# Dancing box robot, Arduino-controlled

**Who and why**
- Schools and clubs that teach first steps in programming. A motor on a bench bores a class; a figure that dances to its own tune does not.
- A tabletop figure: a box head with a face turns to and fro on a box body by stepper motor, while two lamps blink and a buzzer plays.

**Volume and cost**
- 50 a year.
- Parts and materials: no more than €60 a robot.

**Size and mass**
- At most 210 mm high, 115 mm wide and 90 mm deep.
- The turning head stays within a 140 mm circle.
- At most 450 g, for small hands.

**Dance**
- Head turns 45° to each side; a full 90° sweep takes at most 1.5 s.
- Dances last up to 2 minutes, with an equal pause between them.
- A program that runs too far must do no harm.

**Handling**
- Takes a hand leaning on top of the head without breaking: 50 N straight down at the middle, the front edge or the back edge.
- Can be lifted by the head.

**Must fit**
- Arduino Uno R3, which the lessons use: 68.6 × 53.3 mm, with USB type B and supply sockets on one short side. Both stay reachable with the robot closed.
- A 9 V, 1 A plug-in adapter with a 5.5 × 2.1 mm plug. Draw at most 2 W. No mains voltage in the figure.

**Use and service**
- Indoors, dry, on a table.
- A teacher can change controller or motor with hand tools, without damaging the robot.

**Maker**
- A small woodworking shop that makes teaching kits.
- No money for moulds. Turning a workpiece over for a second set-up is slow, so keep it rare.

## Design

The dance is easy and the hands are hard. Turning a light box through 90° in 1.5 s takes almost no power. A child leaning 50 N on the edge of that box loads the neck with about forty times the head's weight, on a lever of 35 mm or more. So I settle the neck first and let the boxes follow.

**A neck that carries a hand**

For the motor I compare a plain NEMA 17 stepper with a small geared one. In its usual lengths the NEMA 17 weighs 200 g or more, about half of the 450 g allowed. The 28BYJ-48 weighs 37 g, costs a few euros and is rated at 30 N·mm and can turn at 12 rpm, which is 72°/s. With 0.1 s to get up to speed, a 90° sweep takes 90/72 + 0.1 = 1.35 s.

Its 5 mm shaft runs in a plain bush with plastic gears behind it and no thrust bearing, so the head can't stand on it. A ball-bearing turntable would carry the head, but it costs money in every robot. Plain sliding is enough if the drag is low. I stand the head on four low M6 cap nuts, about 35 mm from the axis, with the head floor left bare and waxed underneath. The head weighs about 1.2 N, so at a friction of 0.3 the drag is 1.2 × 0.3 × 35 = 13 N·mm. Its inertia, near 2 × 10⁻⁴ kg·m², asks 2.5 N·mm more. That is about 15 of the motor's 30 N·mm. To keep it there, I relieve the head's front, back and top by 2 mm inside, which saves about 19 g and 2 N·mm.

An aluminium hub under the head floor joins head and shaft. Its double-D bore is only 2 mm long, has 0.1 mm of play on the flats, and sits 1.2 mm above their lower end. It can slide, and it can rock about 3°. The shaft therefore turns and centres the head but bears neither its weight nor its tilt.

Nuts only push, so an edge load would tip the head off them. A keeper stops that: an M3 screw in a 5 mm sleeve hangs from the head floor, 17 mm from the axis, through a curved slot in the deck. Its 9 mm washer runs 0.3 mm below a track in the deck's underside.
- Front edge: the load acts 20 mm outside the line of the front nuts, and the keeper 31 mm inside it. The head tips 0.6° and the keeper pulls about 34 N.
- Back edge: the load starts 9 mm behind the rear nuts, and the keeper is 9.6 mm in front of them. The head leans 1.8°, which moves its top edge back another 2.7 mm, so the keeper pulls 50 × 11.7/9.6, about 60 N.

Both tilts are less than the hub can rock. The washer overlaps the 6 mm slot by 1.5 mm a side, about 14 mm², so 60 N presses the plywood with 4.3 N/mm². The keeper also holds the head on when the robot is lifted by it. The slot's ends stop an overrun near 50°, where a stalled motor pushes with only 34/17 = 2 N.

**Boxes from flat board**

Moulded shells are out: even a €5,000 mould adds €100 to each of 50 robots. Routed plywood needs no tooling and suits the shop. In 9 mm board I could screw into the edges, but the wood alone would then weigh about 0.46 kg. In 5 mm board it is about 0.25 kg, so I take 5 mm, glue the joints, and add small beech blocks where a screw needs something to bite.

The body is three tiers of walls, each topped by a level board 100 mm wide and 70 mm deep, or 67 mm for the upper shelf, whose back edge lies in a groove of the rear cover. The front walls run the full width, with 2 mm rebates inside for the side walls. The sides carry stub tenons, 2 mm long, that drop into mortises of the level boards and locate everything while the glue sets. Inside corners keep a radius of at least 1.2 mm for the cutter, and the mortises are longer than the tenons, so nobody squares a corner by hand. Nearly every panel is worked from one face. Only the rear cover and the head floor need a second side, and there it is just drilling or countersinking in a jig.

The body is 93 mm high and the neck gap 9.5 mm, one nut on a 0.5 mm tape pad. An 86 mm head brings the total to 188.5 mm.

A hand's load on the head's back edge ends 2.7 mm behind the back wall. On legs flush with that wall, a free-standing robot would be on the point of tipping over. So two beech heels, 12 mm wide and 20 mm high, are glued on behind the rear legs and reach 8 mm further back. That puts the load 8 − 2.7 = 5.3 mm inside them and makes the robot 79 + 8 = 87 mm deep, of the 90 mm allowed.

**Getting the controller in and out**

In the head, the controller would need its supply lead and the lamp wires across a moving neck. In the body, no wire crosses it. Placed front to back, the board needs 68.6 mm of inside depth, and its sockets would open through the removable cover. Placed across the body it needs 53.3 mm, and 60 mm is there. The sockets then face windows in the left side.

The driver board is a shield on top of the controller. The uneven gaps between its four pin headers let it in one way only, and there is no harness between the two boards. A ULN2003 switches the motor's four phases, the lamps and the buzzer. Fed through a linear regulator, 0.26 A in all at 9 V would draw 2.3 W. A step-down module for motor, lamps and buzzer brings that to about 1.7 W, and I allow 2.0 W at worst. The program switches the coils off between dances. The ULN2003, the step-down module and their holes in the driver board aren't in the model yet.

Two keyed plugs, for five motor wires and six chest wires, stand under a 46 × 50 mm opening in the upper shelf, where fingers reach them. Their tops stand 2 mm above the shelf's underside, so that opening also saves height in the middle tier.

The motor drops into the deck from above, lead first. Bolted under the 5 mm deck, its 10 mm shaft would end 5 mm above it, short of the hub. With its ears on 1.5 mm spacers above the deck, the shaft passes right through the bore.

**Putting it together**

Base, heels and middle tier are glued up with the lower shelf, the lamps and buzzer already in the middle front. The upper shelf and its four blocks follow. The controller slides in from the back and then left into its USB window, and four screws from below hold it.

The top tier is a lid. Its walls are glued to the deck, but its lower tenons sit dry in the upper shelf with 0.25 mm a side, and one screw through each side holds it. The nuts go on the deck before its walls, and the motor after them; then the head drops over the shaft, and the keeper goes in from below. With the motor plugged in, the lid goes on, and last the rear cover with two screws. Service runs the same way backwards.

**Check against the brief**

- Size: met. 188.5 mm high, 100 mm wide and 87 mm deep from buzzer to heels, with the head facing front. The head's corners sweep a 122 mm circle.
- Mass: 360 to 390 g by estimate; to be weighed.
- Swing: ±45° is met, inside stops near 50°. The 1.35 s sweep is to be tested, since it relies on the waxed floor and on the motor's torque at that speed.
- Dance length: motor warmth over repeated dances is to be tested.
- Overrun: met, by the slot's ends.
- 50 N on the head: strength not shown. Only the track's 4.3 N/mm² is worked out; bending of the slotted deck and the 3 mm head top must follow, all against the chosen plywood's strength, and then be tested. On the back edge the load ends 5.3 mm inside the heels, so a free-standing robot stays on its feet. On the front edge the 0.6° tip carries the load 0.9 mm past the feet, but 50 × 0.9 = 45 N·mm is less than the weight's 3.5 × 35 = 123 N·mm, so it stands there too.
- Lifting by the head: met. The keeper takes under 10 N.
- Controller and sockets: met, for a supply plug whose grip is less than 12 mm across.
- Supply: 9 V from outside, met. The 2 W has no margin and is to be measured.
- Service: met with screwdriver, hex key and spanner.
- Cost: not costed; parts and materials must be priced against the €60 before release. Routed board, a cheap geared motor, and no bearing or position sensor serve it.

Some weak spots stay open. At full swing a front corner hangs 25 mm outside the feet, and about 5 N there tips the robot over. Feet that long don't fit in 90 mm of depth, so the buyer has still to be asked about it. If someone holds the body and leans 50 N on the worst corner, I estimate about 170 N at the keeper, which may crush its track; the track needs a steel facing. Past 35° to one side, the floor's edge rides on the front right nut's dome, 0.2 mm lower at full swing. With no sensor, the head must be centred by hand before each start.

design.py (build123d, millimetres) builds the pieces and their assembly, and ends with product, the parts list, where each made piece names the folder of its shop programs. Its other words: bodies: what moves as one, the first standing still; joins: how the copies of a body hold; joints: a tree, each at 0 in the pose drawn; cables: drawn only; order: each copy with the way it comes from, and how far; show: about six seconds of the product at work; in_place: wound, tied or threaded where it sits; yearly: how many are made in a year; spec: the ratings, loads, sizes and flows of such a product; drives: what moves each axis; tools: tool points with their payload. Part 1 of 2:

FILE: design.py
"""Dancing box robot: a plywood figure whose head is swung by a geared stepper, with two lamps and a buzzer."""

import math

from build123d import *


# Boxes
WIDTH, DEPTH, PLY = 100, 70, 5
LEG = 6.5  # width and height of a leg
LEG_DEPTH = 8
HEEL_W, HEEL_L, HEEL_H = 12, 8, 20  # behind the rear legs, so that a push on the head's back edge ends inside the feet
BASE_H, MIDDLE_H, UPPER_H, HEAD_H = 28, 28, 22, 76  # walls, between the level boards
PAD_T, STOP_NUT_H = 0.5, 9
NECK_GAP = PAD_T + STOP_NUT_H  # the head stands on the nuts
SWING = 45  # of the head to each side
SEAM = 0.4  # bevel that marks each level board's seam, and leads into its mortises
CORNER_R = 1.2  # inside corners keep the cutter's round
INNER_X, INNER_Y = WIDTH / 2 - PLY, DEPTH / 2 - PLY
MIDDLE_Z = BASE_H + PLY
SHELF_Z = MIDDLE_Z + MIDDLE_H
UPPER_Z = SHELF_Z + PLY
DECK_Z = UPPER_Z + UPPER_H
DECK_TOP = DECK_Z + PLY
FLOOR_Z = DECK_TOP + NECK_GAP
HEAD_Z = FLOOR_Z + PLY
TOP_Z = HEAD_Z + HEAD_H

# Wood joints: the sides sit in rebates of the fronts, and their stub tenons in mortises of the level boards
REBATE = 2
TENON_L, TENON_H, TENON_T, TENON_PITCH = 12, 2, 2.5, 38
MORTISE_L, MORTISE_W, MORTISE_DEPTH = 16.5, 2.7, 2.5
TENON_LEAD = 0.5
SIDE_L = 2 * (INNER_Y + REBATE)

# The head's faces and top are relieved inside, so that it slides lightly
RELIEF_L, RELIEF_RIM, RELIEF_R, RELIEF_DEPTH = 80, 8, 6, 2

# The upper tier lifts off as a lid, with deck, motor and head: its tenons are dry, and a screw through each side holds it down
LID_PLAY = 0.25  # each side of its tenons, and beside its blocks
WOOD_SCREW_D, WOOD_SCREW_L, WOOD_SCREW_HEAD = 2.5, 16, 5
WOOD_HOLE, PILOT_D, PILOT_DEPTH = 2.7, 1.7, 11.5
LID_HOLE = (0, UPPER_H / 2)
LID_SCREW_Z = UPPER_Z + LID_HOLE[1]

# The screws of lid and rear cover go into four beech blocks, glued into seats of the upper shelf
BLOCK, BLOCK_T, LID_BLOCK_H, LID_BLOCK_LEAD = 14, 12, 18, 1
SEAT_PLAY, SEAT_DEPTH, SEAT_CORNER_D = 0.2, 1.5, 2.5  # the seats' corners are drilled out
CORNER_BLOCK_X = 34
SEAT, SEAT_Z = BLOCK + SEAT_PLAY, UPPER_Z - SEAT_DEPTH
LID_SCREW_RISE = LID_SCREW_Z - SEAT_Z
LID_SEATS = [(side * (INNER_X - LID_PLAY - BLOCK / 2), 0) for side in (-1, 1)]
CORNER_SEATS = [(side * CORNER_BLOCK_X, INNER_Y - BLOCK / 2) for side in (-1, 1)]  # open to the back
SEAT_CORNERS = [(x + u * SEAT / 2, y + v * SEAT / 2) for seats, ends in ((LID_SEATS, (-1, 1)), (CORNER_SEATS, (-1,))) for x, y in seats for u in (-1, 1) for v in ends]

# Rear cover
COVER_PLAY, COVER_TOP_REBATE = 0.3, 4
COVER_H = DECK_Z - MIDDLE_Z - 2 * COVER_PLAY
BLOCK_SPOTS = [(x, SEAT_Z + BLOCK_T / 2) for x, _ in CORNER_SEATS]
COVER_Z = MIDDLE_Z + COVER_PLAY
COVER_SPOTS = [(x, z - COVER_Z) for x, z in BLOCK_SPOTS]
COVER_GROOVE_W, COVER_GROOVE_Y = PLY + 2 * COVER_PLAY, SHELF_Z + PLY / 2 - COVER_Z

# Face and chest
EYE_R, EYE_PITCH, EYE_Z, PAPER = 20, 35, 152, 0.3
CHEST_Z, LED_PITCH = 47.5, 51
LED_HOLE = 5.1  # 5 mm (T-1 3/4) lamp
LED_SEAT_D, LED_SEAT_DEPTH = 6.2, 2.5
LED_LEAD_PITCH, LED_LEAD_L = 2.5, 4
BUZZER_D, BUZZER_H, SOUND_HOLE = 12, 9, 3
BUZZER_PIN_PITCH, BUZZER_PIN_L = 6.5, 4
LEAD_SLOT = 3
LEAD_SLOT_RISE = 5  # above the buzzer's centre
BEAD, BEAD_ARC = 1.2, 130
LED_SPOTS = [(side * LED_PITCH / 2, CHEST_Z - MIDDLE_Z) for side in (-1, 1)]
LED_Y = -INNER_Y - LED_SEAT_DEPTH + 1  # back of the lamp's flange

# 28BYJ-48 geared stepper, dropped into the deck from above; its shaft is the neck axis
CAN_D, CAN_H, PLATE_T = 28, 19, 0.8
SHAFT_OFFSET, MOTOR_TURN = 8, -35
EAR_PITCH, EAR_W, EAR_HOLE = 35, 7, 4.2
BOSS_D, BOSS_H = 9, 1.5
SHAFT_D, SHAFT_L, FLATS, FLAT_L = 5, 10, 3, 6
SHAFT_PLAY = 0.04
COLLAR_D, COLLAR_H, COLLAR_Z = 8, 4, -5  # hub of the output gear
CAP_W, CAP_REACH, CAP_H = 14.6, 17, 16.5
CAP_SHOULDER_W, CAP_SHOULDER_REACH = 17.5, 14.5
GEAR_PINS, STAKES = [(4.3, -3.4), (7.8, 0.7), (5.4, 5.7)], (-30, 30, 60, 120, 150, 210)
MOTOR_ROOM = 0.3  # round the motor in the deck
LEAD_DROP = 11  # the five wires leave the cap so far under the plate
LEAD_NOTCH_W, LEAD_NOTCH_DEPTH = 8, 3  # lets them down through the deck with the motor
EAR_SPACER_H, WASHER_T = 1.5, 0.5
M3_HOLE, M3_BORE = 3.4, 3.2  # in made pieces, and in washers and spacers
PLATE_Z = DECK_TOP + EAR_SPACER_H + PLATE_T
CAN_PLACE = Rot(0, 0, MOTOR_TURN) * Pos(0, -SHAFT_OFFSET)
EAR_SPOTS = [tuple((CAN_PLACE * Pos(side * EAR_PITCH / 2, 0)).position)[:2] for side in (1, -1)]

# The neck's thrust bearing: the head floor, bare and waxed underneath, slides on four low cap nuts that stand on tape pads.
# They take its weight and a hand's push. At friction 0.3 and 35 from the axis, its 1.2 N drags with 13 of the motor's 30 N mm.
# Past 35 degrees the floor's edge rides on the front right nut's dome, 0.2 below its top at full swing.
STOP_TURN, M6_HOLE = 15, 6.4
STOP_THREAD = 5  # all the thread that so low a nut has
LEFT_STOP, RIGHT_STOP = (-34.5, -9), (33, -19.5)
REAR_STOP_X, REAR_STOP_Y = 21, 26  # far back, and under the head at every angle
REAR_LEFT_STOP, REAR_RIGHT_STOP = (-REAR_STOP_X, REAR_STOP_Y), (REAR_STOP_X, REAR_STOP_Y)
STOP_SPOTS = [LEFT_STOP, RIGHT_STOP, REAR_LEFT_STOP, REAR_RIGHT_STOP]
SHORT_PAD_L, SHORT_PAD_W, SHORT_PAD_SHIFT = 32, 15, (-1, -2.5)
LONG_PAD_W = 19
LONG_PAD_FRONT, LEFT_PAD_FRONT = (33, -13), (-35.5, -18.5)  # middle of the front edge
PAD_TOE = 14  # under a rear nut

# Hub, screwed to the head floor from outside. Its double-D bore slides on the shaft's flats, 1.2 above their end, and is short
# enough to rock 3 degrees: the shaft turns and centres the head, and bears neither its thrust nor its tilt.
HUB_HOLE, HUB_PLAY, SPIGOT_L = 10, 0.2, 4
FLANGE_D, FLANGE_T, HUB_PCD, HUB_SCREWS = 26, 2, 20, 2
HUB_CHAMFER = 0.4
BORE_D, BORE_FLATS, BORE_LEAD_D = SHAFT_D + 0.1, FLATS + 0.1, SHAFT_D + 0.5  # for the 28BYJ-48's shaft
SHAFT_ROOM_D = 6.5  # above the bore
INSERT_HOLE, INSERT_L, INSERT_FLANGE_D, INSERT_FLANGE_T = 4.5, 5, 7, 0.5
HUB_Z = FLOOR_Z - FLANGE_T
HUB_SPOTS = [tuple(p.position)[:2] for p in PolarLocations(HUB_PCD / 2, HUB_SCREWS)]

# Keeper: a screw and sleeve hang from the head through a curved slot of the deck, with a washer just clear of a track beneath it.
# It holds the head on, catches it within 2 degrees when a push on an edge tips it over two nuts, and ends an overrun at 50 degrees.
KEEPER_R, KEEPER_TURN, OVERRUN = 17, 75, 3
KEEPER_D, KEEPER_L, KEEPER_WASHER_D, KEEPER_WASHER_T = 5, 14, 9, 0.8  # M3 spacer and ISO 7093 washer
KEEPER_GAP, KEEPER_ROOM = 0.3, 0.5  # over the washer, and beside washer and sleeve
KEEPER_Z, KEEPER_SWEEP = FLOOR_Z - KEEPER_L, 2 * (SWING + OVERRUN)
TRACK_DEPTH = KEEPER_Z + KEEPER_GAP - DECK_Z
KEEPER_SPOT = tuple((Rot(0, 0, KEEPER_TURN) * Pos(KEEPER_R, 0)).position)[:2]
INSERT_SPOTS = [*HUB_SPOTS, KEEPER_SPOT]

# Arduino Uno R3 on M2.5 standoffs, screwed from under the lower shelf; it slides out at the back. Its sizes run from the corner by the barrel socket
PCB, STANDOFF_H, STANDOFF_FLATS = 1.6, 6, 4.5
SHELF_HOLE = 3.4  # lets a screw float 0.45, more than the 0.35 that its standoff may be off in the board
UNO_L, UNO_W, UNO_CORNER = 68.6, 53.3, (-42.5, -25.2)
UNO_HOLES = [(14, 2.5), (15.2, 50.8), (66, 7.6), (66, 35.6)]  # Uno R3 pattern
HEADER_PITCH, HEADER_H, HEADER_PIN, HEADER_PIN_L, HEADER_TAIL, HEADER_HOLE = 2.54, 8.5, 0.64, 6, 3, 1
POWER_ROW, DIGITAL_ROW = 2.5, 50.8
PIN_5V, PIN_D11, PIN_D7 = 38.1, 34, 45.7
HEADERS = {  # Uno R3 pattern: (first pin, row, pins)
    "Power": (PIN_5V - 4 * HEADER_PITCH, POWER_ROW, 8), "Analog": (PIN_5V + 5 * HEADER_PITCH, POWER_ROW, 6),
    "High": (PIN_D11 - 6 * HEADER_PITCH, DIGITAL_ROW, 10), "Low": (PIN_D7, DIGITAL_ROW, 8)}
USB_Y, USB_W, USB_H, USB_L, USB_OUT = 38.1, 12, 11, 16, 6.3  # USB type B
USB_ROOM = 1  # round the socket in the left side
BARREL_Y, BARREL_RISE, BARREL_OUT = 7.6, 6.5, 1.8  # supply socket for a 5.5 x 2.1 barrel plug
BARREL_HOLE = 12  # takes the plug's grip, in the left side
UNO_Z = MIDDLE_Z + STANDOFF_H
HEADER_TOP = UNO_Z + PCB + HEADER_H
UNO_SPOTS = [(UNO_CORNER[0] + x, UNO_CORNER[1] + y) for x, y in UNO_HOLES]
USB_WINDOW = (-UNO_CORNER[1] - USB_Y, STANDOFF_H + PCB + USB_H / 2)
BARREL_WINDOW = (-UNO_CORNER[1] - BARREL_Y, STANDOFF_H + PCB + BARREL_RISE)

# The driver board is a shield on the controller, with sizes from the same corner; the uneven gaps of the four headers let it in one way only.
DRIVER_LEFT, DRIVER_RIGHT, DRIVER_CLIP = 16.5, 66, 8  # a corner is clipped for the green lamp's wires
DRIVER_OUTLINE = [(DRIVER_LEFT + DRIVER_CLIP, 0), (DRIVER_RIGHT, 0), (DRIVER_RIGHT, UNO_W), (DRIVER_LEFT, UNO_W), (DRIVER_LEFT, DRIVER_CLIP)]
SOCKETS = {"Motor": (5, 38, 29, 180), "Chest": (6, 51.5, 19, 0)}  # JST XH: (pins, x, y, turn), pin 1 at -x before the turn
XH_PITCH, XH_PIN, XH_HOLE, XH_H, XH_FLOOR, XH_MATED = 2.5, 0.64, 0.95, 7, 2, 9.8  # JST XH
XH_W, XH_END, XH_WALL, XH_SHIFT, XH_KEY = 5.75, 2.45, 0.8, -0.525, 1  # JST XH
DRIVER_Z = HEADER_TOP + HEADER_PITCH
PLUG_TOP = DRIVER_Z + PCB + XH_MATED

# The upper shelf is open over the driver board, so that fingers reach both plugs
NOTCH_W, NOTCH_DEPTH, NOTCH_R = 46, 50, 4
WIRE_D, MOTOR_WIRE_D, BEND_R, MOTOR_BEND_R = 1.2, 1, 4, 3.5

LOW = (Align.CENTER, Align.CENTER, Align.MIN)
HIGH = (Align.CENTER, Align.CENTER, Align.MAX)
UPRIGHT = (Align.CENTER, Align.MIN)


# ---------------------------------------------------------------- walls, each lying flat with its worked face up

def front_blank(height, legs=False):
    """A full-width wall, inside up, with a rebate for each side wall."""
    with BuildPart() as wall:
        with BuildSketch() as outline:
            Rectangle(WIDTH, height, align=UPRIGHT)
            if legs:
                Rectangle(WIDTH - 2 * LEG, LEG, align=UPRIGHT, mode=Mode.SUBTRACT)
                fillet(outline.vertices().group_by(Axis.Y)[1], CORNER_R)
        extrude(amount=PLY)
        with BuildSketch(Plane.XY.offset(PLY)):
            with GridLocations(WIDTH - PLY, 0, 2, 1):
                Rectangle(PLY, height, align=UPRIGHT)
        extrude(amount=-REBATE, mode=Mode.SUBTRACT)
    return wall.part


def side_blank(height, legs=False):
    """A side wall, outside up, with two barefaced stub tenons on each edge that meets a level board."""
    shoulders = [height] if legs else [0, height]
    with BuildPart() as wall:
        with BuildSketch() as outline:
            Rectangle(SIDE_L, height, align=UPRIGHT)
            with Locations(*[(0, y) for y in shoulders]):
                with GridLocations(TENON_PITCH, 0, 2, 1):
                    Rectangle(TENON_L, 2 * TENON_H)
            roots = [v for v in outline.vertices() if abs(v.X) < INNER_Y and any(math.isclose(v.Y, y, abs_tol=0.01) for y in shoulders)]
            fillet(roots, CORNER_R)
            chamfer([v for v in outline.vertices() if abs(v.Y - height / 2) > (height + TENON_H) / 2], TENON_LEAD)
            if legs:
                Rectangle(DEPTH - 2 * LEG_DEPTH, LEG, align=UPRIGHT, mode=Mode.SUBTRACT)
                fillet(outline.vertices().group_by(Axis.Y)[1], CORNER_R)
        extrude(amount=PLY)
        with BuildSketch(Plane.XY.offset(PLY)):
            with Locations((0, -TENON_H), (0, height)):
                Rectangle(SIDE_L, TENON_H, align=UPRIGHT)
        extrude(amount=TENON_T - PLY, mode=Mode.SUBTRACT)
    return wall.part


def make_base_front():
    return front_blank(BASE_H, legs=True)


def make_base_back():
    return make_base_front()


def make_base_side():
    return side_blank(BASE_H, legs=True)


def make_middle_front():
    with BuildPart() as wall:
        add(front_blank(MIDDLE_H))
        with Locations(*[(x, y, PLY) for x, y in LED_SPOTS]):
            CounterBoreHole(LED_HOLE / 2, LED_SEAT_D / 2, LED_SEAT_DEPTH)
        with BuildSketch():
            SlotOverall(2 * (CHEST_Z - MIDDLE_Z + LEAD_SLOT_RISE), LEAD_SLOT, rotation=90)
        extrude(amount=PLY, mode=Mode.SUBTRACT)
    return wall.part


def make_middle_side():
    return side_blank(MIDDLE_H)


def make_port_side():
    """The left side of the middle tier, with windows for the controller's USB and supply sockets."""
    with BuildPart() as wall:
        add(side_blank(MIDDLE_H))
        with BuildSketch():
            with Locations(USB_WINDOW):
                RectangleRounded(USB_W + 2 * USB_ROOM, USB_H + 2 * USB_ROOM, CORNER_R)
            with Locations(BARREL_WINDOW):
                Circle(BARREL_HOLE / 2)
        extrude(amount=PLY, mode=Mode.SUBTRACT)
    return wall.part


def make_upper_front():
    return front_blank(UPPER_H)


def make_upper_side():
    with BuildPart() as wall:
        add(side_blank(UPPER_H))
        with Locations((*LID_HOLE, PLY)):
            CounterSinkHole(WOOD_HOLE / 2, WOOD_SCREW_HEAD / 2, counter_sink_angle=90)
    return wall.part


def make_head_face():
    with BuildPart() as face:
        add(front_blank(HEAD_H))
        with BuildSketch(Plane.XY.offset(PLY)):
            with Locations((0, HEAD_H / 2)):
                RectangleRounded(RELIEF_L, HEAD_H - 2 * RELIEF_RIM, RELIEF_R)
        extrude(amount=-RELIEF_DEPTH, mode=Mode.SUBTRACT)
    return face.part


def make_head_side():
    return side_blank(HEAD_H)


def make_rear_cover():
    """Shuts the middle and upper tiers; the upper shelf's edge lies in its groove, and its top rebate clears the rear stop screws."""
    with BuildPart() as cover:
        with BuildSketch():
            Rectangle(WIDTH, COVER_H, align=UPRIGHT)
        extrude(amount=PLY)
        with BuildSketch(Plane.XY.offset(PLY)):
            with GridLocations(WIDTH - PLY - COVER_PLAY, 0, 2, 1):
                Rectangle(PLY + COVER_PLAY, COVER_H, align=UPRIGHT)
            with Locations((0, COVER_GROOVE_Y)):
                Rectangle(WIDTH, COVER_GROOVE_W)
            with Locations((0, COVER_H - COVER_TOP_REBATE)):
                Rectangle(WIDTH, COVER_TOP_REBATE, align=UPRIGHT)
        extrude(amount=-REBATE, mode=Mode.SUBTRACT)
        with Locations(*[Location((x, y, 0), (180, 0, 0)) for x, y in COVER_SPOTS]):
            CounterSinkHole(WOOD_HOLE / 2, WOOD_SCREW_HEAD / 2, counter_sink_angle=90)
    return cover.part


def make_heel():
    """Glued to the outside of the base back, behind a leg; the grain runs along z."""
    with BuildPart() as heel:
        Box(HEEL_W, HEEL_L, HEEL_H, align=(Align.CENTER, Align.MIN, Align.MIN))
    return heel.part


def make_corner_block():
    """The grain runs along x."""
    with BuildPart() as block:
        Box(BLOCK, BLOCK, BLOCK_T)
        with Locations(Plane.ZX.offset(BLOCK / 2)):
            Hole(PILOT_D / 2, PILOT_DEPTH)
    return block.part


def make_lid_block():
    """The grain runs along y; the lid's side slides down over the bevel and is screwed to the face at x = 0."""
    with BuildPart() as block:
        with BuildSketch(Plane.XZ) as section:
            Rectangle(BLOCK, LID_BLOCK_H, align=(Align.MAX, Align.MIN))
            chamfer(section.vertices().group_by(Axis.Y)[-1].sort_by(Axis.X)[-1], LID_BLOCK_LEAD)
        extrude(amount=BLOCK / 2, both=True)
        with Locations(Plane.YZ.shift_origin((0, 0, LID_SCREW_RISE))):
            Hole(PILOT_D / 2, PILOT_DEPTH)
    return block.part


# ---------------------------------------------------------------- level boards

def mortises(width=MORTISE_W):
    with BuildSketch() as sketch:
        with GridLocations(2 * INNER_X + TENON_T, TENON_PITCH, 2, 2):
            SlotCenterToCenter(MORTISE_L - MORTISE_W, width, rotation=90)
    return sketch.sketch


def block_seats():
    with BuildSketch() as sketch:
        with Locations(*LID_SEATS):
            RectangleRounded(SEAT, SEAT, CORNER_R)
        with Locations(*[(x, y - SEAT / 2) for x, y in CORNER_SEATS]):
            RectangleRounded(SEAT, SEAT + PLY, CORNER_R, align=UPRIGHT)
    return sketch.sketch


def keeper_way(d):
    """The room that a round part of the keeper sweeps as the head turns."""
    with BuildSketch() as sketch:
        with BuildLine(mode=Mode.PRIVATE) as way:
            CenterArc((0, 0), KEEPER_R, KEEPER_TURN - KEEPER_SWEEP / 2, KEEPER_SWEEP)
        SlotArc(way.edge(), d + 2 * KEEPER_ROOM)
    return sketch.sketch


def level_blank(mortise_depth, worked=1):
    """A full-size level board, bevelled and mortised from above (worked = 1) or from below (-1)."""
    with BuildPart() as board:
        Box(WIDTH, DEPTH, PLY, align=LOW)
        with BuildSketch(Plane.XY.offset(PLY if worked > 0 else 0)):
            add(mortises())
        extrude(amount=-worked * mortise_depth, mode=Mode.SUBTRACT)
        chamfer(board.edges().group_by(Axis.Z)[-1 if worked > 0 else 0], SEAM)
    return board.part


def make_lower_shelf():
    with BuildPart() as shelf:
        add(level_blank(PLY))
        with Locations(*UNO_SPOTS):
            Hole(SHELF_HOLE / 2)
    return shelf.part


def make_upper_shelf():
    """Its mortises take the middle tier's glued tenons from below, and are wider above for the lid's dry ones."""
    back = SIDE_L / 2
    with BuildPart() as shelf:
        with BuildSketch() as outline:
            with Locations((0, -DEPTH / 2)):
                Rectangle(WIDTH, DEPTH / 2 + back, align=UPRIGHT)
            with Locations((0, back - NOTCH_DEPTH)):
                Rectangle(NOTCH_W, NOTCH_DEPTH, align=UPRIGHT, mode=Mode.SUBTRACT)
            fillet(outline.vertices().group_by(Axis.Y)[1], NOTCH_R)
            add(mortises(), mode=Mode.SUBTRACT)
        extrude(amount=PLY)
        with BuildSketch(Plane.XY.offset(PLY)):
            add(mortises(TENON_T + 2 * LID_PLAY))
        extrude(amount=-MORTISE_DEPTH, mode=Mode.SUBTRACT)
        with BuildSketch(Plane.XY.offset(PLY)):
            add(block_seats())
        extrude(amount=-SEAT_DEPTH, mode=Mode.SUBTRACT)
        chamfer(shelf.edges().group_by(Axis.Z)[-1], SEAM)
        with Locations(*[(x, y, PLY) for x, y in SEAT_CORNERS]):
            Hole(SEAT_CORNER_D / 2, SEAT_DEPTH)
    return shelf.part


def make_deck():
    cap_end = CAP_REACH + 2 * MOTOR_ROOM
    with BuildPart() as deck:
        add(level_blank(MORTISE_DEPTH, worked=-1))
        with BuildSketch(Plane(CAN_PLACE)) as opening:
            Circle(CAN_D / 2 + MOTOR_ROOM)
            Rectangle(CAP_SHOULDER_W + 2 * MOTOR_ROOM, cap_end, align=(Align.CENTER, Align.MAX))
            fillet(opening.vertices().group_by(Axis.Y)[0], CORNER_R)
            Rectangle(LEAD_NOTCH_W, CAP_REACH + LEAD_NOTCH_DEPTH, align=(Align.CENTER, Align.MAX))
            fillet(opening.vertices().group_by(Axis.Y)[0], CORNER_R)
        extrude(amount=PLY, mode=Mode.SUBTRACT)
        extrude(keeper_way(KEEPER_D), amount=PLY, dir=(0, 0, 1), mode=Mode.SUBTRACT)
        extrude(keeper_way(KEEPER_WASHER_D), amount=TRACK_DEPTH, dir=(0, 0, 1), mode=Mode.SUBTRACT)
        with Locations(*EAR_SPOTS):
            Hole(M3_HOLE / 2)
        with Locations(*STOP_SPOTS):
            Hole(M6_HOLE / 2)
    return deck.part


def make_head_floor():
    with BuildPart() as floor:
        add(level_blank(MORTISE_DEPTH))
        with Locations(Rot(180, 0, 0)):
            CounterSinkHole(HUB_HOLE / 2, HUB_HOLE / 2 + SEAM, counter_sink_angle=90)
        with Locations(*INSERT_SPOTS):
            Hole(INSERT_HOLE / 2)
    return floor.part


def make_head_top():
    with BuildPart() as top:
        add(level_blank(MORTISE_DEPTH, worked=-1))
        with BuildSketch():
            RectangleRounded(RELIEF_L, DEPTH - 2 * RELIEF_RIM, RELIEF_R)
        extrude(amount=RELIEF_DEPTH, mode=Mode.SUBTRACT)
    return top.part


# ---------------------------------------------------------------- paper pieces, hub and driver board

def make_eyes():
    with BuildPart() as eyes:
        with BuildSketch():
            with GridLocations(EYE_PITCH, 0, 2, 1):
                Circle(EYE_R)
        extrude(amount=PAPER)
    return eyes.part


def make_short_pad():
    """The hole for its stop's screw is at the origin."""
    with BuildPart() as tape:
        with BuildSketch():
            with Locations(SHORT_PAD_SHIFT):
                Rectangle(SHORT_PAD_L, SHORT_PAD_W)
            Circle(M6_HOLE / 2, mode=Mode.SUBTRACT)
        extrude(amount=PAD_T)
    return tape.part


def side_pad(front_edge, rear_stop, *other_stops):
    """A tape pad along one side of the deck, with a toe under the rear stop, whose hole is at the origin."""
    start, *holes = [Vector(spot) - Vector(rear_stop) for spot in (front_edge, rear_stop, *other_stops)]
    with BuildPart() as tape:
        with BuildSketch():
            with Locations(start):
                Rectangle(LONG_PAD_W, PAD_TOE / 2 - start.Y, align=UPRIGHT)
            Rectangle(PAD_TOE, PAD_TOE)
            with Locations(*holes):
                Circle(M6_HOLE / 2, mode=Mode.SUBTRACT)
        extrude(amount=PAD_T)
    return tape.part


def make_long_pad():
    return side_pad(LONG_PAD_FRONT, REAR_RIGHT_STOP)


def make_left_pad():
    return side_pad(LEFT_PAD_FRONT, REAR_LEFT_STOP, LEFT_STOP)


def make_hub():
    """Its spigot centres it in the head floor, and the double-D bore in its flange takes the shaft's torque."""
    with BuildPart() as hub:
        Cylinder(FLANGE_D / 2, FLANGE_T, align=LOW)
        Cylinder((HUB_HOLE - HUB_PLAY) / 2, FLANGE_T + SPIGOT_L, align=LOW)
        rims = hub.edges().filter_by(GeomType.CIRCLE)
        chamfer([e for e in rims if e.arc_center.Z > FLANGE_T + 0.01 or e.radius > HUB_PCD / 2], HUB_CHAMFER)
        with Locations((0, 0, FLANGE_T + SPIGOT_L)):
            Hole(SHAFT_ROOM_D / 2, SPIGOT_L)
        with BuildSketch():
            Circle(BORE_D / 2)
            Rectangle(BORE_D, BORE_FLATS, mode=Mode.INTERSECT)
        extrude(amount=FLANGE_T, mode=Mode.SUBTRACT)
        Cone(BORE_LEAD_D / 2, 0, BORE_LEAD_D / 2, align=LOW, mode=Mode.SUBTRACT)
        with Locations(*HUB_SPOTS):
            Hole(M3_HOLE / 2)
    return hub.part


def header_pins(name):
    """Where the pins of a header stand on the controller and on the driver board."""
    first, row, pins = HEADERS[name]
    return [(first + k * HEADER_PITCH, row) for k in range(pins)]


def socket_pins(name):
    """Where the pins of a socket stand on the driver board, from pin 1 on."""
    pins, x, y, turn = SOCKETS[name]
    return [tuple((Pos(x, y) * Rot(0, 0, turn) * p).position)[:2] for p in GridLocations(XH_PITCH, 0, pins, 1).local_locations]


def make_driver_board():
    socket_holes = [spot for name in SOCKETS for spot in socket_pins(name)]
    header_holes = [spot for name in HEADERS for spot in header_pins(name)]
    with BuildPart() as board:
        with BuildSketch():
            Polygon(*DRIVER_OUTLINE, align=None)
        extrude(amount=PCB)
        with Locations(*socket_holes):
            Hole(XH_HOLE / 2)
        with Locations(*header_holes):
            Hole(HEADER_HOLE / 2)
    return board.part


# ---------------------------------------------------------------- bought units

def make_stepper_case():
    """Can, front plate with ears, and bush; the origin is the can's centre on the plate's face."""
    with BuildPart() as case:
        Cylinder(CAN_D / 2, CAN_H, align=HIGH)
        fillet(case.edges().group_by(Axis.Z)[0], 1)
        with BuildSketch():
            SlotCenterToCenter(EAR_PITCH, EAR_W)
            with GridLocations(EAR_PITCH, 0, 2, 1):
                Circle(EAR_HOLE / 2, mode=Mode.SUBTRACT)
        extrude(amount=-PLATE_T)
        with BuildSketch():  # the plate's tongue over the terminal cap
            Rectangle(CAP_W - 2, CAP_REACH - 1, align=(Align.CENTER, Align.MAX))
        extrude(amount=-PLATE_T)
        with BuildSketch():  # staking notches round the rim, and the ends of the gear pins
            with Locations(*[Rot(0, 0, angle) * Pos(CAN_D / 2, 0) for angle in STAKES]):
                Rectangle(1.6, 2)
            with Locations(*GEAR_PINS):
                Circle(0.6)
        extrude(amount=-PLATE_T / 2, mode=Mode.SUBTRACT)
        with Locations((0, SHAFT_OFFSET, 0)):
            Cylinder(BOSS_D / 2, BOSS_H, align=LOW)
        with Locations((0, SHAFT_OFFSET, COLLAR_Z)):
            Cylinder(SHAFT_D / 2 + SHAFT_PLAY / 2, BOSS_H - COLLAR_Z, align=LOW, mode=Mode.SUBTRACT)
            Cylinder(COLLAR_D / 2 + 0.1, COLLAR_H + 0.1, align=LOW, mode=Mode.SUBTRACT)
    return case.part


def make_stepper_cap():
    with BuildPart() as cap:
        with BuildSketch(Plane.XY.offset(-PLATE_T)) as outline:
            Rectangle(CAP_W, CAP_REACH, align=(Align.CENTER, Align.MAX))
            fillet(outline.vertices().group_by(Axis.Y)[0], 0.8)
            Rectangle(CAP_SHOULDER_W, CAP_SHOULDER_REACH, align=(Align.CENTER, Align.MAX))
            Circle(CAN_D / 2, mode=Mode.SUBTRACT)
        extrude(amount=-CAP_H)
    return cap.part


def make_stepper_shaft():
    with BuildPart() as shaft:
        with Locations((0, 0, COLLAR_Z)):
            Cylinder((SHAFT_D - SHAFT_PLAY) / 2, SHAFT_L - COLLAR_Z, align=LOW)
            Cylinder(COLLAR_D / 2, COLLAR_H, align=LOW)
        chamfer(shaft.edges().group_by(Axis.Z)[-1], 0.3)
        with BuildSketch(Plane.XY.offset(SHAFT_L)):
            with GridLocations(0, FLATS + SHAFT_D, 1, 2):
                Rectangle(SHAFT_D, SHAFT_D)
        extrude(amount=-FLAT_L, mode=Mode.SUBTRACT)
    return shaft.part


def make_controller():
    """Arduino Uno R3, as one solid with its USB socket, headers and larger parts"""
    corner = (Align.MIN, Align.CENTER, Align.MIN)
    with BuildPart() as uno:
        with BuildSketch():
            Polygon((0, 0), (66, 0), (66, 2.5), (UNO_L, 5.1), (UNO_L, 37.8), (66, 40.4), (66, 51.8), (64.5, UNO_W), (0, UNO_W), align=None)
            with Locations(*UNO_HOLES):
                Circle(1.6, mode=Mode.SUBTRACT)
        extrude(amount=PCB)
        with Locations((-USB_OUT, USB_Y, PCB)):
            Box(USB_L, USB_W, USB_H, align=corner)
        with BuildSketch(Plane.YZ.offset(-USB_OUT)):
            with Locations((USB_Y, PCB + USB_H / 2)):
                Rectangle(8.5, 7.8)
                Rectangle(5.6, 3.2, mode=Mode.SUBTRACT)
        extrude(amount=9, mode=Mode.SUBTRACT)
        for first, row, pins in HEADERS.values():
            with Locations((first + (pins - 1) * HEADER_PITCH / 2, row, PCB + HEADER_H)):
                Box(pins * HEADER_PITCH, HEADER_PITCH, HEADER_H, align=HIGH)
                with GridLocations(HEADER_PITCH, 0, pins, 1):
                    Hole(HEADER_PIN / 2, HEADER_PIN_L + 1)
        # processor, crystal, USB bridge, regulator, reset button, two programming headers
        for x, y, size in [(46, 16.4, (35.5, 10, 7)), (19, 26.2, (11, 4.5, 3.5)), (20, 34.5, (5, 5, 1)), (7.5, 17.5, (3.5, 6.5, 1.6)),
                           (6, 49.5, (6, 6, 3.5)), (64.9, 28, (5, 7.6, 8)), (18.5, 45, (7.6, 5, 8))]:
            with Locations((x, y, PCB)):
                Box(*size, align=LOW)
        with Locations((18, 9.2, PCB), (24.8, 9.2, PCB)):  # capacitors
            Cylinder(3.15, 6, align=LOW)
    return uno.part


def make_jack():
    """The controller's own 5.5 x 2.1 barrel socket; the origin is under its mouth."""
    with BuildPart() as jack:
        Box(13, 9, 11, align=(Align.MIN, Align.CENTER, Align.MIN))
        with BuildSketch(Plane.YZ):
            with Locations((0, BARREL_RISE)):
                Circle(3.15)
                Circle(1, mode=Mode.SUBTRACT)
        extrude(amount=9, mode=Mode.SUBTRACT)
    return jack.part


def make_header(pins):
    """A 2.54 mm pin strip, standing on the controller's header; the first pin is at the origin."""
    with BuildPart() as strip:
        with Locations(((pins - 1) * HEADER_PITCH / 2, 0, -HEADER_PIN_L)):
            with Locations((0, 0, HEADER_PIN_L)):
                Box(pins * HEADER_PITCH, HEADER_PITCH, HEADER_PITCH, align=LOW)
            with GridLocations(HEADER_PITCH, 0, pins, 1):
                Cylinder(HEADER_PIN / 2, HEADER_PIN_L + HEADER_PITCH + HEADER_TAIL, align=LOW)
    return strip.part


def xh_body(pins):
    """The section of a JST XH plug, which is also the room in its socket: a bar with two key ribs."""
    span = (pins - 1) * XH_PITCH
    with BuildSketch() as section:
        with Locations((0, XH_SHIFT)):
            Rectangle(span + 2 * (XH_END - XH_WALL), XH_W - 2 * XH_WALL)
        with Locations((0, XH_SHIFT + (XH_W - XH_WALL) / 2)):
            with GridLocations(span, 0, 2, 1):
                Rectangle(XH_KEY, XH_WALL)
    return section.sketch


def make_xh_socket(pins):
    room = xh_body(pins)
    with BuildPart() as socket:
        with Locations((0, XH_SHIFT)):
            Box((pins - 1) * XH_PITCH + 2 * XH_END, XH_W, XH_H, align=LOW)
        with BuildSketch(Plane.XY.offset(XH_FLOOR)):
            add(room)
        extrude(amount=XH_H, mode=Mode.SUBTRACT)
        with BuildSketch(Plane.XY.offset(-PCB - 1.4)):
            with GridLocations(XH_PITCH, 0, pins, 1):
                Circle(XH_PIN / 2)
        extrude(amount=PCB + 1.4 + XH_H - 1)
    return socket.part


def make_xh_plug(pins):
    section = xh_body(pins)
    with BuildPart() as plug:
        with BuildSketch(Plane.XY.offset(XH_FLOOR)):
            add(section)
        extrude(amount=XH_MATED - XH_FLOOR)
        with Locations((0, XH_SHIFT, XH_MATED)):
            Box((pins - 1) * XH_PITCH + 2 * XH_END, XH_W - 2 * XH_WALL, 1, align=HIGH)
        with BuildSketch():
            with GridLocations(XH_PITCH, 0, pins, 1):
                Circle(XH_PIN / 2)
        extrude(amount=XH_H, mode=Mode.SUBTRACT)
    return plug.part


def make_led():
    with BuildPart() as led:
        Cylinder(2.9, 1, align=LOW)
        Cylinder(2.5, 6.1, align=LOW)
        with Locations((0, 0, 6.1)):
            Sphere(2.5)
        with GridLocations(LED_LEAD_PITCH, 0, 2, 1):
            Box(0.5, 0.5, LED_LEAD_L, align=HIGH)
    return led.part


def make_buzzer():
    with BuildPart() as buzzer:
        Cylinder(BUZZER_D / 2, BUZZER_H, align=LOW)
        fillet(buzzer.edges().group_by(Axis.Z)[-1], 0.4)
        with Locations((0, 0, BUZZER_H)):
            Hole(SOUND_HOLE / 2, BUZZER_H / 3)
        with GridLocations(0, BUZZER_PIN_PITCH, 1, 2):
            Cylinder(0.3, BUZZER_PIN_L, align=HIGH)
    return buzzer.part


def make_glue_bead():
    """The fillet of hot-melt glue over the buzzer."""
    with BuildPart() as bead:
        with BuildSketch(Plane.XZ.rotated((0, 0, 90 - BEAD_ARC / 2))):
            with Locations((BUZZER_D / 2, 0)):
                Ellipse(BEAD, 2 * BEAD)
                Rectangle(BEAD, 2 * BEAD, align=(Align.MIN, Align.MIN), mode=Mode.INTERSECT)
        revolve(axis=Axis.Z, revolution_arc=BEAD_ARC)
    return bead.part


# ---------------------------------------------------------------- standard parts

def make_ring(outside, bore, height):
    with BuildPart() as ring:
        Cylinder(outside / 2, height, align=LOW)
        Hole(bore / 2)
    return ring.part


def make_nut(d, flats, height):
    corner = flats / math.sqrt(3)
    with BuildPart() as nut:
        Cylinder(corner + 0.01, height, align=LOW)
        chamfer(nut.edges().filter_by(GeomType.CIRCLE), corner - flats / 2 - 0.01)
        with BuildSketch():
            RegularPolygon(corner, 6)
        extrude(amount=height, mode=Mode.INTERSECT)
        Hole(d / 2)
    return nut.part


def make_lock_nut():
    """ISO 10511 M3."""
    with BuildPart() as nut:
        add(make_nut(3, 5.5, 2.4))
        with Locations((0, 0, 2.4)):
            Cone(2.6, 2.2, 1.6, align=LOW)
        Hole(1.5)
    return nut.part


def make_insert():
    """The knurl is 5 across and bites into the wood; it is drawn at its root"""
    with BuildPart() as insert:
        Cylinder(INSERT_HOLE / 2 + 0.03, INSERT_L, align=LOW)
        chamfer(insert.edges().group_by(Axis.Z)[-1], 0.3)
        Cylinder(INSERT_FLANGE_D / 2, INSERT_FLANGE_T, align=HIGH)
        Hole(1.5)
    return insert.part


def make_cap_nut():
    """DIN 917 M6: a low cap nut, whose shallow dome lets the head floor ride over it."""
    flats, hexagon = 10, 7.6
    corner = flats / math.sqrt(3)
    with BuildPart() as nut:
        with BuildSketch(Plane.XZ):
            with BuildLine():
                Polyline((0, STOP_NUT_H), (0, 7), (3, 7), (3, 0), (flats / 2 - 0.2, 0), (corner + 0.1, 0.7), (corner + 0.1, hexagon))
                TangentArc((0, STOP_NUT_H), (corner + 0.1, hexagon), tangent=(1, 0))
            make_face()
        revolve(axis=Axis.Z)
        with BuildSketch():
            RegularPolygon(corner, 6)
        extrude(amount=STOP_NUT_H, mode=Mode.INTERSECT)
    return nut.part


def make_screw(d, length, head_d, head_h, crown, key=None):
    """A machine screw with its head rounded by crown, and a hexagon socket (key) or a cross recess."""
    with BuildPart() as screw:
        Cylinder(head_d / 2, head_h, align=LOW)
        fillet(screw.edges().group_by(Axis.Z)[-1], crown)
        Cylinder(d / 2, length, align=HIGH)
        chamfer(screw.edges().group_by(Axis.Z)[0], d / 10)
        with BuildSketch(Plane.XY.offset(head_h)):
            if key:
                RegularPolygon(key / 2, 6, major_radius=False)
            else:
                Rectangle(d, d / 5)
                Rectangle(d / 5, d)
        extrude(amount=-head_h / 2, mode=Mode.SUBTRACT)
    return screw.part


def make_wood_screw():
    r, head = WOOD_SCREW_D / 2, WOOD_SCREW_HEAD / 2
    with BuildPart() as screw:
        with BuildSketch(Plane.XZ):
            Polygon((0, 0), (0, -WOOD_SCREW_L), (0.1, -WOOD_SCREW_L), (r, 3 - WOOD_SCREW_L), (r, r - head), (head, 0), align=None)
        revolve(axis=Axis.Z)
        with BuildSketch():
            Rectangle(2 * r, 0.5)
            Rectangle(0.5, 2 * r)
        extrude(amount=-1, mode=Mode.SUBTRACT)
    return screw.part


# ---------------------------------------------------------------- places

def front(z, x=0, y=-DEPTH / 2):
    """Stands a flat wall up at the front, its worked face inward."""
    return Location(Plane((x, y, z), x_dir=(-1, 0, 0), z_dir=(0, 1, 0)))


def back(z, x=0, y=DEPTH / 2):
    return Location(Plane((x, y, z), x_dir=(1, 0, 0), z_dir=(0, -1, 0)))


def right(z):
    return Location(Plane((INNER_X, 0, z), x_dir=(0, 1, 0), z_dir=(1, 0, 0)))


def left(z):
    return Location(Plane((-INNER_X, 0, z), x_dir=(0, -1, 0), z_dir=(-1, 0, 0)))


def facing_front(x, z, y=-DEPTH / 2):
    """Points a part's own z axis out of the front."""
    return back(z, x, y)


def facing_back(x, z, y=DEPTH / 2):
    return front(z, x, y)


def from_below(spot, z):
    return Location((*spot, z), (180, 0, 0))


def on_driver(name):
    _, x, y, turn = SOCKETS[name]
    return Pos(*UNO_CORNER) * Location((x, y, DRIVER_Z + PCB), (0, 0, turn))


def on_header(name):
    return Pos(*UNO_CORNER) * Pos(*header_pins(name)[0], HEADER_TOP)

if __name__ == "__main__":
    base_side, upper_side, head_side, head_face = make_base_side(), make_upper_side(), make_head_side(), make_head_face()
    block, lid_block, heel, wood_screw, led = make_corner_block(), make_lid_block(), make_heel(), make_wood_screw(), make_led()
    standoff, controller_screw, shelf_screw = make_nut(2.5, STANDOFF_FLATS, STANDOFF_H), make_screw(2.5, 4, 4.5, 2.5, 0.25, key=2), make_screw(2.5, 8, 5, 2.1, 1)
    header, insert = make_header(HEADERS["Power"][2]), make_insert()
    motor_screw, ear_spacer, ear_nut = make_screw(3, 12, 5.6, 2.4, 1.2), make_ring(6, M3_BORE, EAR_SPACER_H), make_lock_nut()
    cap_nut, stop_screw = make_cap_nut(), make_screw(6, 10, 10.5, 3.3, 2.8, key=4)
    washer, hub_screw = make_ring(7, M3_BORE, WASHER_T), make_screw(3, 8, 5.6, 2.4, 1.2)
    assembly = Compound(children=[
        Pos(0, 0, BASE_H) * make_lower_shelf(),  # Lower shelf-1
        front(0) * make_base_front(),  # Base front-1
        back(0) * make_base_back(),  # Base back-1
        *[Pos(side * (WIDTH - HEEL_W) / 2, DEPTH / 2, 0) * heel for side in (-1, 1)],  # Heel
        *[side(0) * base_side for side in (left, right)],  # Base side
        front(MIDDLE_Z) * make_middle_front(),  # Middle front-1
        left(MIDDLE_Z) * make_port_side(),  # Port side-1
        right(MIDDLE_Z) * make_middle_side(),  # Middle side-1
        facing_front(-LED_PITCH / 2, CHEST_Z, LED_Y) * led,  # Green LED-1
        facing_front(LED_PITCH / 2, CHEST_Z, LED_Y) * led,  # Red LED-1
        facing_front(0, CHEST_Z) * make_buzzer(),  # Buzzer-1
        facing_front(0, CHEST_Z) * make_glue_bead(),  # Glue bead-1
        Pos(*UNO_CORNER, UNO_Z) * make_controller(),  # Controller-1
        Pos(*UNO_CORNER, UNO_Z) * Pos(-BARREL_OUT, BARREL_Y, PCB) * make_jack(),  # Supply jack-1
        *[Pos(*spot, MIDDLE_Z) * standoff for spot in UNO_SPOTS],  # Standoff
        *[Pos(*spot, UNO_Z + PCB) * controller_screw for spot in UNO_SPOTS],  # Controller screw
        *[from_below(spot, BASE_H) * shelf_screw for spot in UNO_SPOTS],  # Shelf screw
        Pos(0, 0, SHELF_Z) * make_upper_shelf(),  # Upper shelf-1
        Pos(*UNO_CORNER, DRIVER_Z) * make_driver_board(),  # Driver board-1
        *[on_header(name) * header for name in ("Power", "Low")],  # Header
        on_header("Analog") * make_header(HEADERS["Analog"][2]),  # Short header-1
        on_header("High") * make_header(HEADERS["High"][2]),  # Long header-1
        on_driver("Motor") * make_xh_socket(SOCKETS["Motor"][0]),  # Motor socket-1
        on_driver("Chest") * make_xh_socket(SOCKETS["Chest"][0]),  # Chest socket-1
        on_driver("Motor") * make_xh_plug(SOCKETS["Motor"][0]),  # Motor plug-1
        on_driver("Chest") * make_xh_plug(SOCKETS["Chest"][0]),  # Chest plug-1
        front(UPPER_Z) * make_upper_front(),  # Upper front-1
        *[side(UPPER_Z) * upper_side for side in (left, right)],  # Upper side
        *[Rot(0, 0, turn) * Pos(INNER_X - LID_PLAY, 0, SEAT_Z) * lid_block for turn in (180, 0)],  # Lid block
        *[side(UPPER_Z) * Pos(*LID_HOLE, PLY) * wood_screw for side in (left, right)],  # Lid screw
        *[Pos(*spot, SEAT_Z + BLOCK_T / 2) * block for spot in CORNER_SEATS],  # Corner block
        back(COVER_Z) * make_rear_cover(),  # Rear cover-1
        *[facing_back(x, z) * wood_screw for x, z in BLOCK_SPOTS],  # Cover screw
        Pos(0, 0, DECK_Z) * make_deck(),  # Deck-1
        Pos(*RIGHT_STOP, DECK_TOP) * make_short_pad(),  # Short pad-1
        Pos(*REAR_RIGHT_STOP, DECK_TOP) * make_long_pad(),  # Long pad-1
        Pos(*REAR_LEFT_STOP, DECK_TOP) * make_left_pad(),  # Left pad-1
        *[Location((*spot, DECK_TOP + PAD_T), (0, 0, STOP_TURN)) * cap_nut for spot in STOP_SPOTS],  # Stop nut
        *[from_below(spot, DECK_Z) * stop_screw for spot in STOP_SPOTS],  # Stop screw
        *[from_below(spot, DECK_Z) * motor_screw for spot in EAR_SPOTS],  # Motor screw
        *[Pos(*spot, DECK_TOP) * ear_spacer for spot in EAR_SPOTS],  # Ear spacer
        *[Pos(*spot, PLATE_Z) * washer for spot in EAR_SPOTS],  # Ear washer
        *[Pos(*spot, PLATE_Z + WASHER_T) * ear_nut for spot in EAR_SPOTS],  # Ear nut
        Pos(0, 0, PLATE_Z) * CAN_PLACE * make_stepper_case(),  # Stepper case-1
        Pos(0, 0, PLATE_Z) * CAN_PLACE * make_stepper_cap(),  # Stepper cap-1
        Pos(0, 0, PLATE_Z) * make_stepper_shaft(),  # Stepper shaft-1
        Pos(0, 0, HUB_Z) * make_hub(),  # Hub-1
        Pos(0, 0, FLOOR_Z) * make_head_floor(),  # Head floor-1
        *[from_below(spot, HEAD_Z) * insert for spot in INSERT_SPOTS],  # Insert
        *[from_below(spot, HUB_Z) * hub_screw for spot in HUB_SPOTS],  # Hub screw
        Pos(*KEEPER_SPOT, KEEPER_Z) * make_ring(KEEPER_D, M3_BORE, KEEPER_L),  # Keeper sleeve-1
        from_below(KEEPER_SPOT, KEEPER_Z) * make_ring(KEEPER_WASHER_D, M3_BORE, KEEPER_WASHER_T),  # Keeper washer-1
        from_below(KEEPER_SPOT, KEEPER_Z - KEEPER_WASHER_T) * make_screw(3, 20, 5.6, 2.4, 1.2),  # Keeper screw-1
        *[end(HEAD_Z) * head_face for end in (front, back)],  # Head face
        *[side(HEAD_Z) * head_side for side in (left, right)],  # Head side
        Pos(0, 0, TOP_Z) * make_head_top(),  # Head top-1
        facing_front(0, EYE_Z) * make_eyes(),  # Eyes-1
    ])


# ---------------------------------------------------------------- wiring, none of which crosses the neck

def wire(colour, corners, d=WIRE_D, radius=BEND_R):
    """One insulated wire in the body, straight from corner to corner, with each corner bent to the radius."""
    points = [Vector(c) for c in corners]
    ways = [(b - a).normalized() for a, b in zip(points, points[1:])]
    through = [(points[0], ways[0])]
    for corner, before, after in zip(points[1:], ways, ways[1:]):
        reach = radius * math.tan(math.radians(before.get_angle(after)) / 2)
        through += [(corner - before * reach, before), (corner + after * reach, after)]
    through.append((points[-1], ways[-1]))
    return {"d": d, "finish": f"{colour} plastic", "through": [["body", [round(v, 2) for v in p], [round(v, 3) for v in way]] for p, way in through]}


def plug_pins(name):
    return [(UNO_CORNER[0] + x, UNO_CORNER[1] + y) for x, y in socket_pins(name)]


def motor_wires():
    """The motor's own lead runs back under the can. Its 230 lets the lid be laid aside; the slack is drawn as one short loop"""
    pitch, loop_y = 1.15, 24
    low = PLUG_TOP + MOTOR_BEND_R + 0.5
    high = low + 2 * MOTOR_BEND_R + 0.5
    for k, colour, (x, y) in zip((2, 1, 0, -1, -2), ("blue", "pink", "yellow", "orange", "red"), plug_pins("Motor")):
        start, out = [(CAN_PLACE * Pos(k * pitch, -reach, PLATE_Z - LEAD_DROP)).position for reach in (CAP_REACH, CAP_REACH + MOTOR_BEND_R + 0.5)]
        corners = [start, out, (out.X, out.Y, high), (x, y, high), (x, loop_y, high), (x, loop_y, low), (x, y, low), (x, y, PLUG_TOP)]
        yield wire(colour, corners, MOTOR_WIRE_D, MOTOR_BEND_R)


def chest_wires():
    """Up behind the front wall, back between driver board and upper shelf, and over into the plug."""
    lamp_end, buzzer_end, reach = LED_Y + LED_LEAD_L, BUZZER_PIN_L - DEPTH / 2, BEND_R + 0.1
    over = PLUG_TOP + reach
    level = over - 2 * reach
    green, red = [[(side * LED_PITCH / 2 + lead * LED_LEAD_PITCH / 2, lamp_end, CHEST_Z) for lead in (-1, 1)] for side in (-1, 1)]
    buzzer = [(0, buzzer_end, CHEST_Z + lead * BUZZER_PIN_PITCH / 2) for lead in (1, -1)]
    leans = [(-2, 6), (0, 0), (0, 0), (6, 0), (1.5, 0), (1.5, 0)]  # as each rises, to clear its neighbour or the board
    for colour, start, lean, (x, y) in zip(("green", "black", "white", "black", "red", "black"), [*green, *buzzer, *red], leans, plug_pins("Chest")):
        foot, riser_y = Vector(start) + Vector(0, reach, 0), y - 2 * reach
        corners = [start, foot, (foot.X + lean[0], foot.Y + lean[1], level), (x, riser_y, level), (x, riser_y, over), (x, y, over), (x, y, PLUG_TOP)]
        yield wire(colour, corners)


# ---------------------------------------------------------------- product

def copies(name, first, last):
    return [f"{name}-{n}" for n in range(first, last + 1)]


def put(names, way=None, travel=20):
    step = {"put": [names] if isinstance(names, str) else names}
    return {**step, "from": way, "travel": travel} if way else step


def glued(first, *others):
    return [[first, other, "glue"] for other in others]


def female_thread(d, pitch, end, start=0):
    return [{"male": False, "d": d, "pitch": pitch, "from": [0, 0, start], "to": [0, 0, end]}]


UP, DOWN, FRONT, BACK, LEFT, RIGHT = [0, 0, 1], [0, 0, -1], [0, -1, 0], [0, 1, 0], [-1, 0, 0], [1, 0, 0]
PAINT, STEPPER = "#543614 paint", "28BYJ-48 geared stepper motor 5 V 0.2 A, 63.68:1"
PANELS = ["Base front", "Base side", "Lower shelf", "Middle front", "Middle side", "Port side", "Upper shelf", "Upper front",
          "Upper side", "Deck", "Rear cover", "Head floor", "Head face", "Head side", "Head top"]
PADS = ["Short pad", "Long pad", "Left pad"]
STRIPS = {"Header": "Power", "Short header": "Analog", "Long header": "High"}
STRIP_COPIES = [*copies("Header", 1, 2), "Short header-1", "Long header-1"]

product = {
    "name": "Dancing box robot",
    "yearly": 50,
    "pieces": {
        **{name: {"folder": name.lower().replace(" ", "_"), "material": "plywood", "finish": PAINT} for name in PANELS},
        "Base back": {"folder": "base_front", "material": "plywood", "finish": PAINT},
        "Heel": {"folder": "heel", "material": "beech", "finish": PAINT},
        "Corner block": {"folder": "corner_block", "material": "beech", "finish": "beech"},
        "Lid block": {"folder": "lid_block", "material": "beech", "finish": "beech"},
        "Eyes": {"folder": "eyes", "material": "card", "finish": "white paper"},
        # The pads are layers of masking tape, cut as one card
        **{name: {"folder": name.lower().replace(" ", "_"), "material": "card", "finish": "#f2c487 paper"} for name in PADS},
        "Hub": {"folder": "hub", "material": "aluminium 6061-T6", "finish": "aluminium"},
        "Driver board": {"folder": "driver_board", "material": "FR4", "finish": "green plastic"},
        "Stepper case": {"bought": STEPPER, "material": "steel", "finish": "zinc steel", "grams": 34},
        "Stepper cap": {"bought": STEPPER, "material": "PA6", "finish": "#123a78 plastic", "grams": 1},
        "Stepper shaft": {"bought": STEPPER, "material": "brass", "finish": "brass", "grams": 2},
        "Controller": {"bought": "Arduino Uno R3 controller board, 7 to 12 V 50 mA", "material": "FR4", "finish": "#0f6b85 plastic", "grams": 23.5},
        "Supply jack": {"bought": "DC power jack 5.5 x 2.1, 2.5 A", "material": "PA6", "finish": "black plastic", "grams": 1.5},  # comes on the controller
        "Green LED": {"bought": "LED 5", "finish": "#137a36 plastic"},
        "Red LED": {"bought": "LED 5", "finish": "#e01812 plastic"},
        "Buzzer": {"bought": "magnetic buzzer 12 x 9, 5 V 40 mA, 42 ohm", "material": "ABS", "finish": "#4d3a22 plastic", "grams": 1.6},
        "Glue bead": {"bought": "hot-melt glue, EVA resin", "material": "EVA resin", "finish": "#2a1a0c plastic", "grams": 0.1},
        **{f"{name} socket": {"bought": f"JST XH socket B{pins}B-XH-A, 3 A", "material": "PA6", "finish": "white plastic", "grams": round(0.1 * pins + 0.1, 1)} for name, (pins, *_) in SOCKETS.items()},
        **{f"{name} plug": {"bought": f"JST XH plug XHP-{pins}, 3 A", "material": "PA6", "finish": "white plastic", "grams": round(0.1 * pins + 0.1, 1)} for name, (pins, *_) in SOCKETS.items()},
        # Brass pins in a black nylon strip, drawn as one solid
        **{name: {"bought": f"pin header 2.54, 1 x {HEADERS[place][2]}, 3 A", "material": "brass", "finish": "black plastic", "grams": round(0.06 * HEADERS[place][2], 1)} for name, place in STRIPS.items()},
        "Standoff": {"bought": "hexagon standoff M2.5 x 6, tapped through", "material": "brass", "finish": "brass", "grams": 0.6, "threads": female_thread(2.5, 0.45, STANDOFF_H)},
        "Controller screw": {"bought": "ISO4762 M2.5x4"},
        "Shelf screw": {"bought": "ISO7045 M2.5x8"},
        "Insert": {"bought": "flanged knurled insert M3 x 5", "material": "brass", "finish": "brass", "grams": 0.6, "threads": female_thread(3, 0.5, INSERT_L, -INSERT_FLANGE_T)},
        "Lid screw": {"bought": "WOOD 2.5x16", "finish": "blackened steel"},
        "Cover screw": {"bought": "WOOD 2.5x16", "finish": "blackened steel"},
        "Stop nut": {"bought": "low cap nut DIN 917 M6", "material": "steel", "finish": "zinc steel", "grams": 4.2, "threads": female_thread(6, 1, STOP_THREAD)},
        "Stop screw": {"bought": "ISO7380 M6x10"},
        "Motor screw": {"bought": "ISO7045 M3x12"},
        "Ear spacer": {"bought": "steel spacer 6 x 3.2 x 1.5", "material": "steel", "finish": "zinc steel", "grams": 0.2},
        "Ear washer": {"bought": "ISO7089 M3"},
        "Ear nut": {"bought": "ISO10511 M3"},
        "Hub screw": {"bought": "ISO7045 M3x8"},
        "Keeper sleeve": {"bought": "brass spacer 5 x 3.2 x 14", "material": "brass", "finish": "brass", "grams": 1.4},
        "Keeper washer": {"bought": "large washer ISO 7093 M3, 9 x 3.2 x 0.8", "material": "steel", "finish": "zinc steel", "grams": 0.35},
        "Keeper screw": {"bought": "ISO7045 M3x20"},
    },
    "bodies": {
        "body": ["Lower shelf-1"],
        "head": ["Stepper shaft-1", "Hub-1", "Head floor-1", *copies("Insert", 1, 3), *copies("Hub screw", 1, 2), "Keeper sleeve-1", "Keeper washer-1",
                 "Keeper screw-1", *copies("Head face", 1, 2), *copies("Head side", 1, 2), "Head top-1", "Eyes-1"],
    },
    # Hub screws, keeper screw and stop screws take medium thread locker, which is not listed as a join
    "joins": [
        *glued("Base front-1", "Base side-1", "Base side-2"),
        *glued("Base back-1", "Base side-1", "Base side-2", *copies("Heel", 1, 2)),
        *glued("Lower shelf-1", "Base front-1", "Base back-1", "Base side-1", "Base side-2", "Middle front-1", "Port side-1", "Middle side-1"),
        *glued("Middle front-1", "Port side-1", "Middle side-1", "Green LED-1", "Red LED-1", "Buzzer-1", "Glue bead-1"),
        *glued("Buzzer-1", "Glue bead-1"),
        *glued("Upper shelf-1", "Middle front-1", "Port side-1", "Middle side-1", *copies("Corner block", 1, 2), *copies("Lid block", 1, 2)),
        *glued("Upper front-1", "Upper side-1", "Upper side-2"),
        *glued("Deck-1", "Upper front-1", "Upper side-1", "Upper side-2", *[f"{name}-1" for name in PADS]),
        *glued("Head floor-1", *copies("Head face", 1, 2), *copies("Head side", 1, 2)),
        *glued("Head top-1", *copies("Head face", 1, 2), *copies("Head side", 1, 2)),
        *glued("Head face-1", "Head side-1", "Head side-2", "Eyes-1"),
        *glued("Head face-2", "Head side-1", "Head side-2"),
        *[[f"{name} socket-1", "Driver board-1", "solder"] for name in SOCKETS],
        *[[name, "Driver board-1", "solder"] for name in STRIP_COPIES],
        ["Supply jack-1", "Controller-1", "solder"],
        *[[name, "Head floor-1", "press"] for name in copies("Insert", 1, 3)],  # knurled; the flange takes the screw's pull
        # Plugs and headers hold by their contact springs, and pull out by hand
        *[[f"{name} plug-1", f"{name} socket-1", "press"] for name in SOCKETS],
        *[[name, "Controller-1", "press"] for name in STRIP_COPIES],
    ],
    # The range is the program's, and lies inside the keeper's slot.
    "joints": [{"name": "neck", "type": "hinge", "on": "body", "moves": "head", "at": [0, 0, PLATE_Z], "axis": UP, "range": [-SWING, SWING]}],
    # No brake or encoder: the gears' friction and the rotor's detent hold the head, and the program counts half steps from a head centred by hand.
    "drives": [{"joint": "neck", "by": ["Stepper case-1", "Stepper shaft-1"], "rated": 0.03, "peak": 0.034, "speed": 72, "brake": False}],
    # It carries no tool: the point is a corner of the head, which sweeps widest
    "tools": [{"on": "Head top-1", "at": [WIDTH / 2, -DEPTH / 2, TOP_Z + PLY], "payload_kg": 0}],
    # Supply: 9 V, 1 A from an outside adapter at the controller's own barrel socket, 0.22 A at most; pulling the plug stops the drive.
    #   Any adapter of 9 to 12 V serves; the controller's inlet diode blocks a reversed one, and one of 5 V does no harm.
    # Logic rail: socket -> inlet diode -> VIN -> the controller's own regulator -> 5 V, 0.05 A
    # Motor rail: VIN and GND pins -> header J3 of the driver board -> resettable fuse, 0.5 A -> step-down module, 7 to 28 V in -> 5 V, 0.5 A; 0.21 A at most
    # Supply sensing: fuse -> divider -> header J4 -> A0; on USB alone, or under 7 V, the program keeps all outputs off
    # Signals: controller D5 to D11 -> headers J5 and J6 -> inputs 1 to 7 of the ULN2003AN (0.5 A a channel)
    # Stepper: D8 to D11 -> channels 4 to 7 -> socket J1 -> five motor wires, red common; 0.08 A a phase, two phases at a time
    # Red LED: D5 -> channel 1 -> 220 ohm -> socket J2 pins 5, 6 -> its pair of chest wires; 10 mA
    # Buzzer: D6 -> channel 2 -> 100 ohm -> socket J2 pins 3, 4 -> its pair of chest wires; 30 mA
    # Green LED: D7 -> channel 3 -> 220 ohm -> socket J2 pins 1, 2 -> its pair of chest wires; 10 mA
    # At lamps and buzzer the wires are soldered and sleeved; the sleeves are not drawn
    "cables": [*motor_wires(), *chest_wires()],
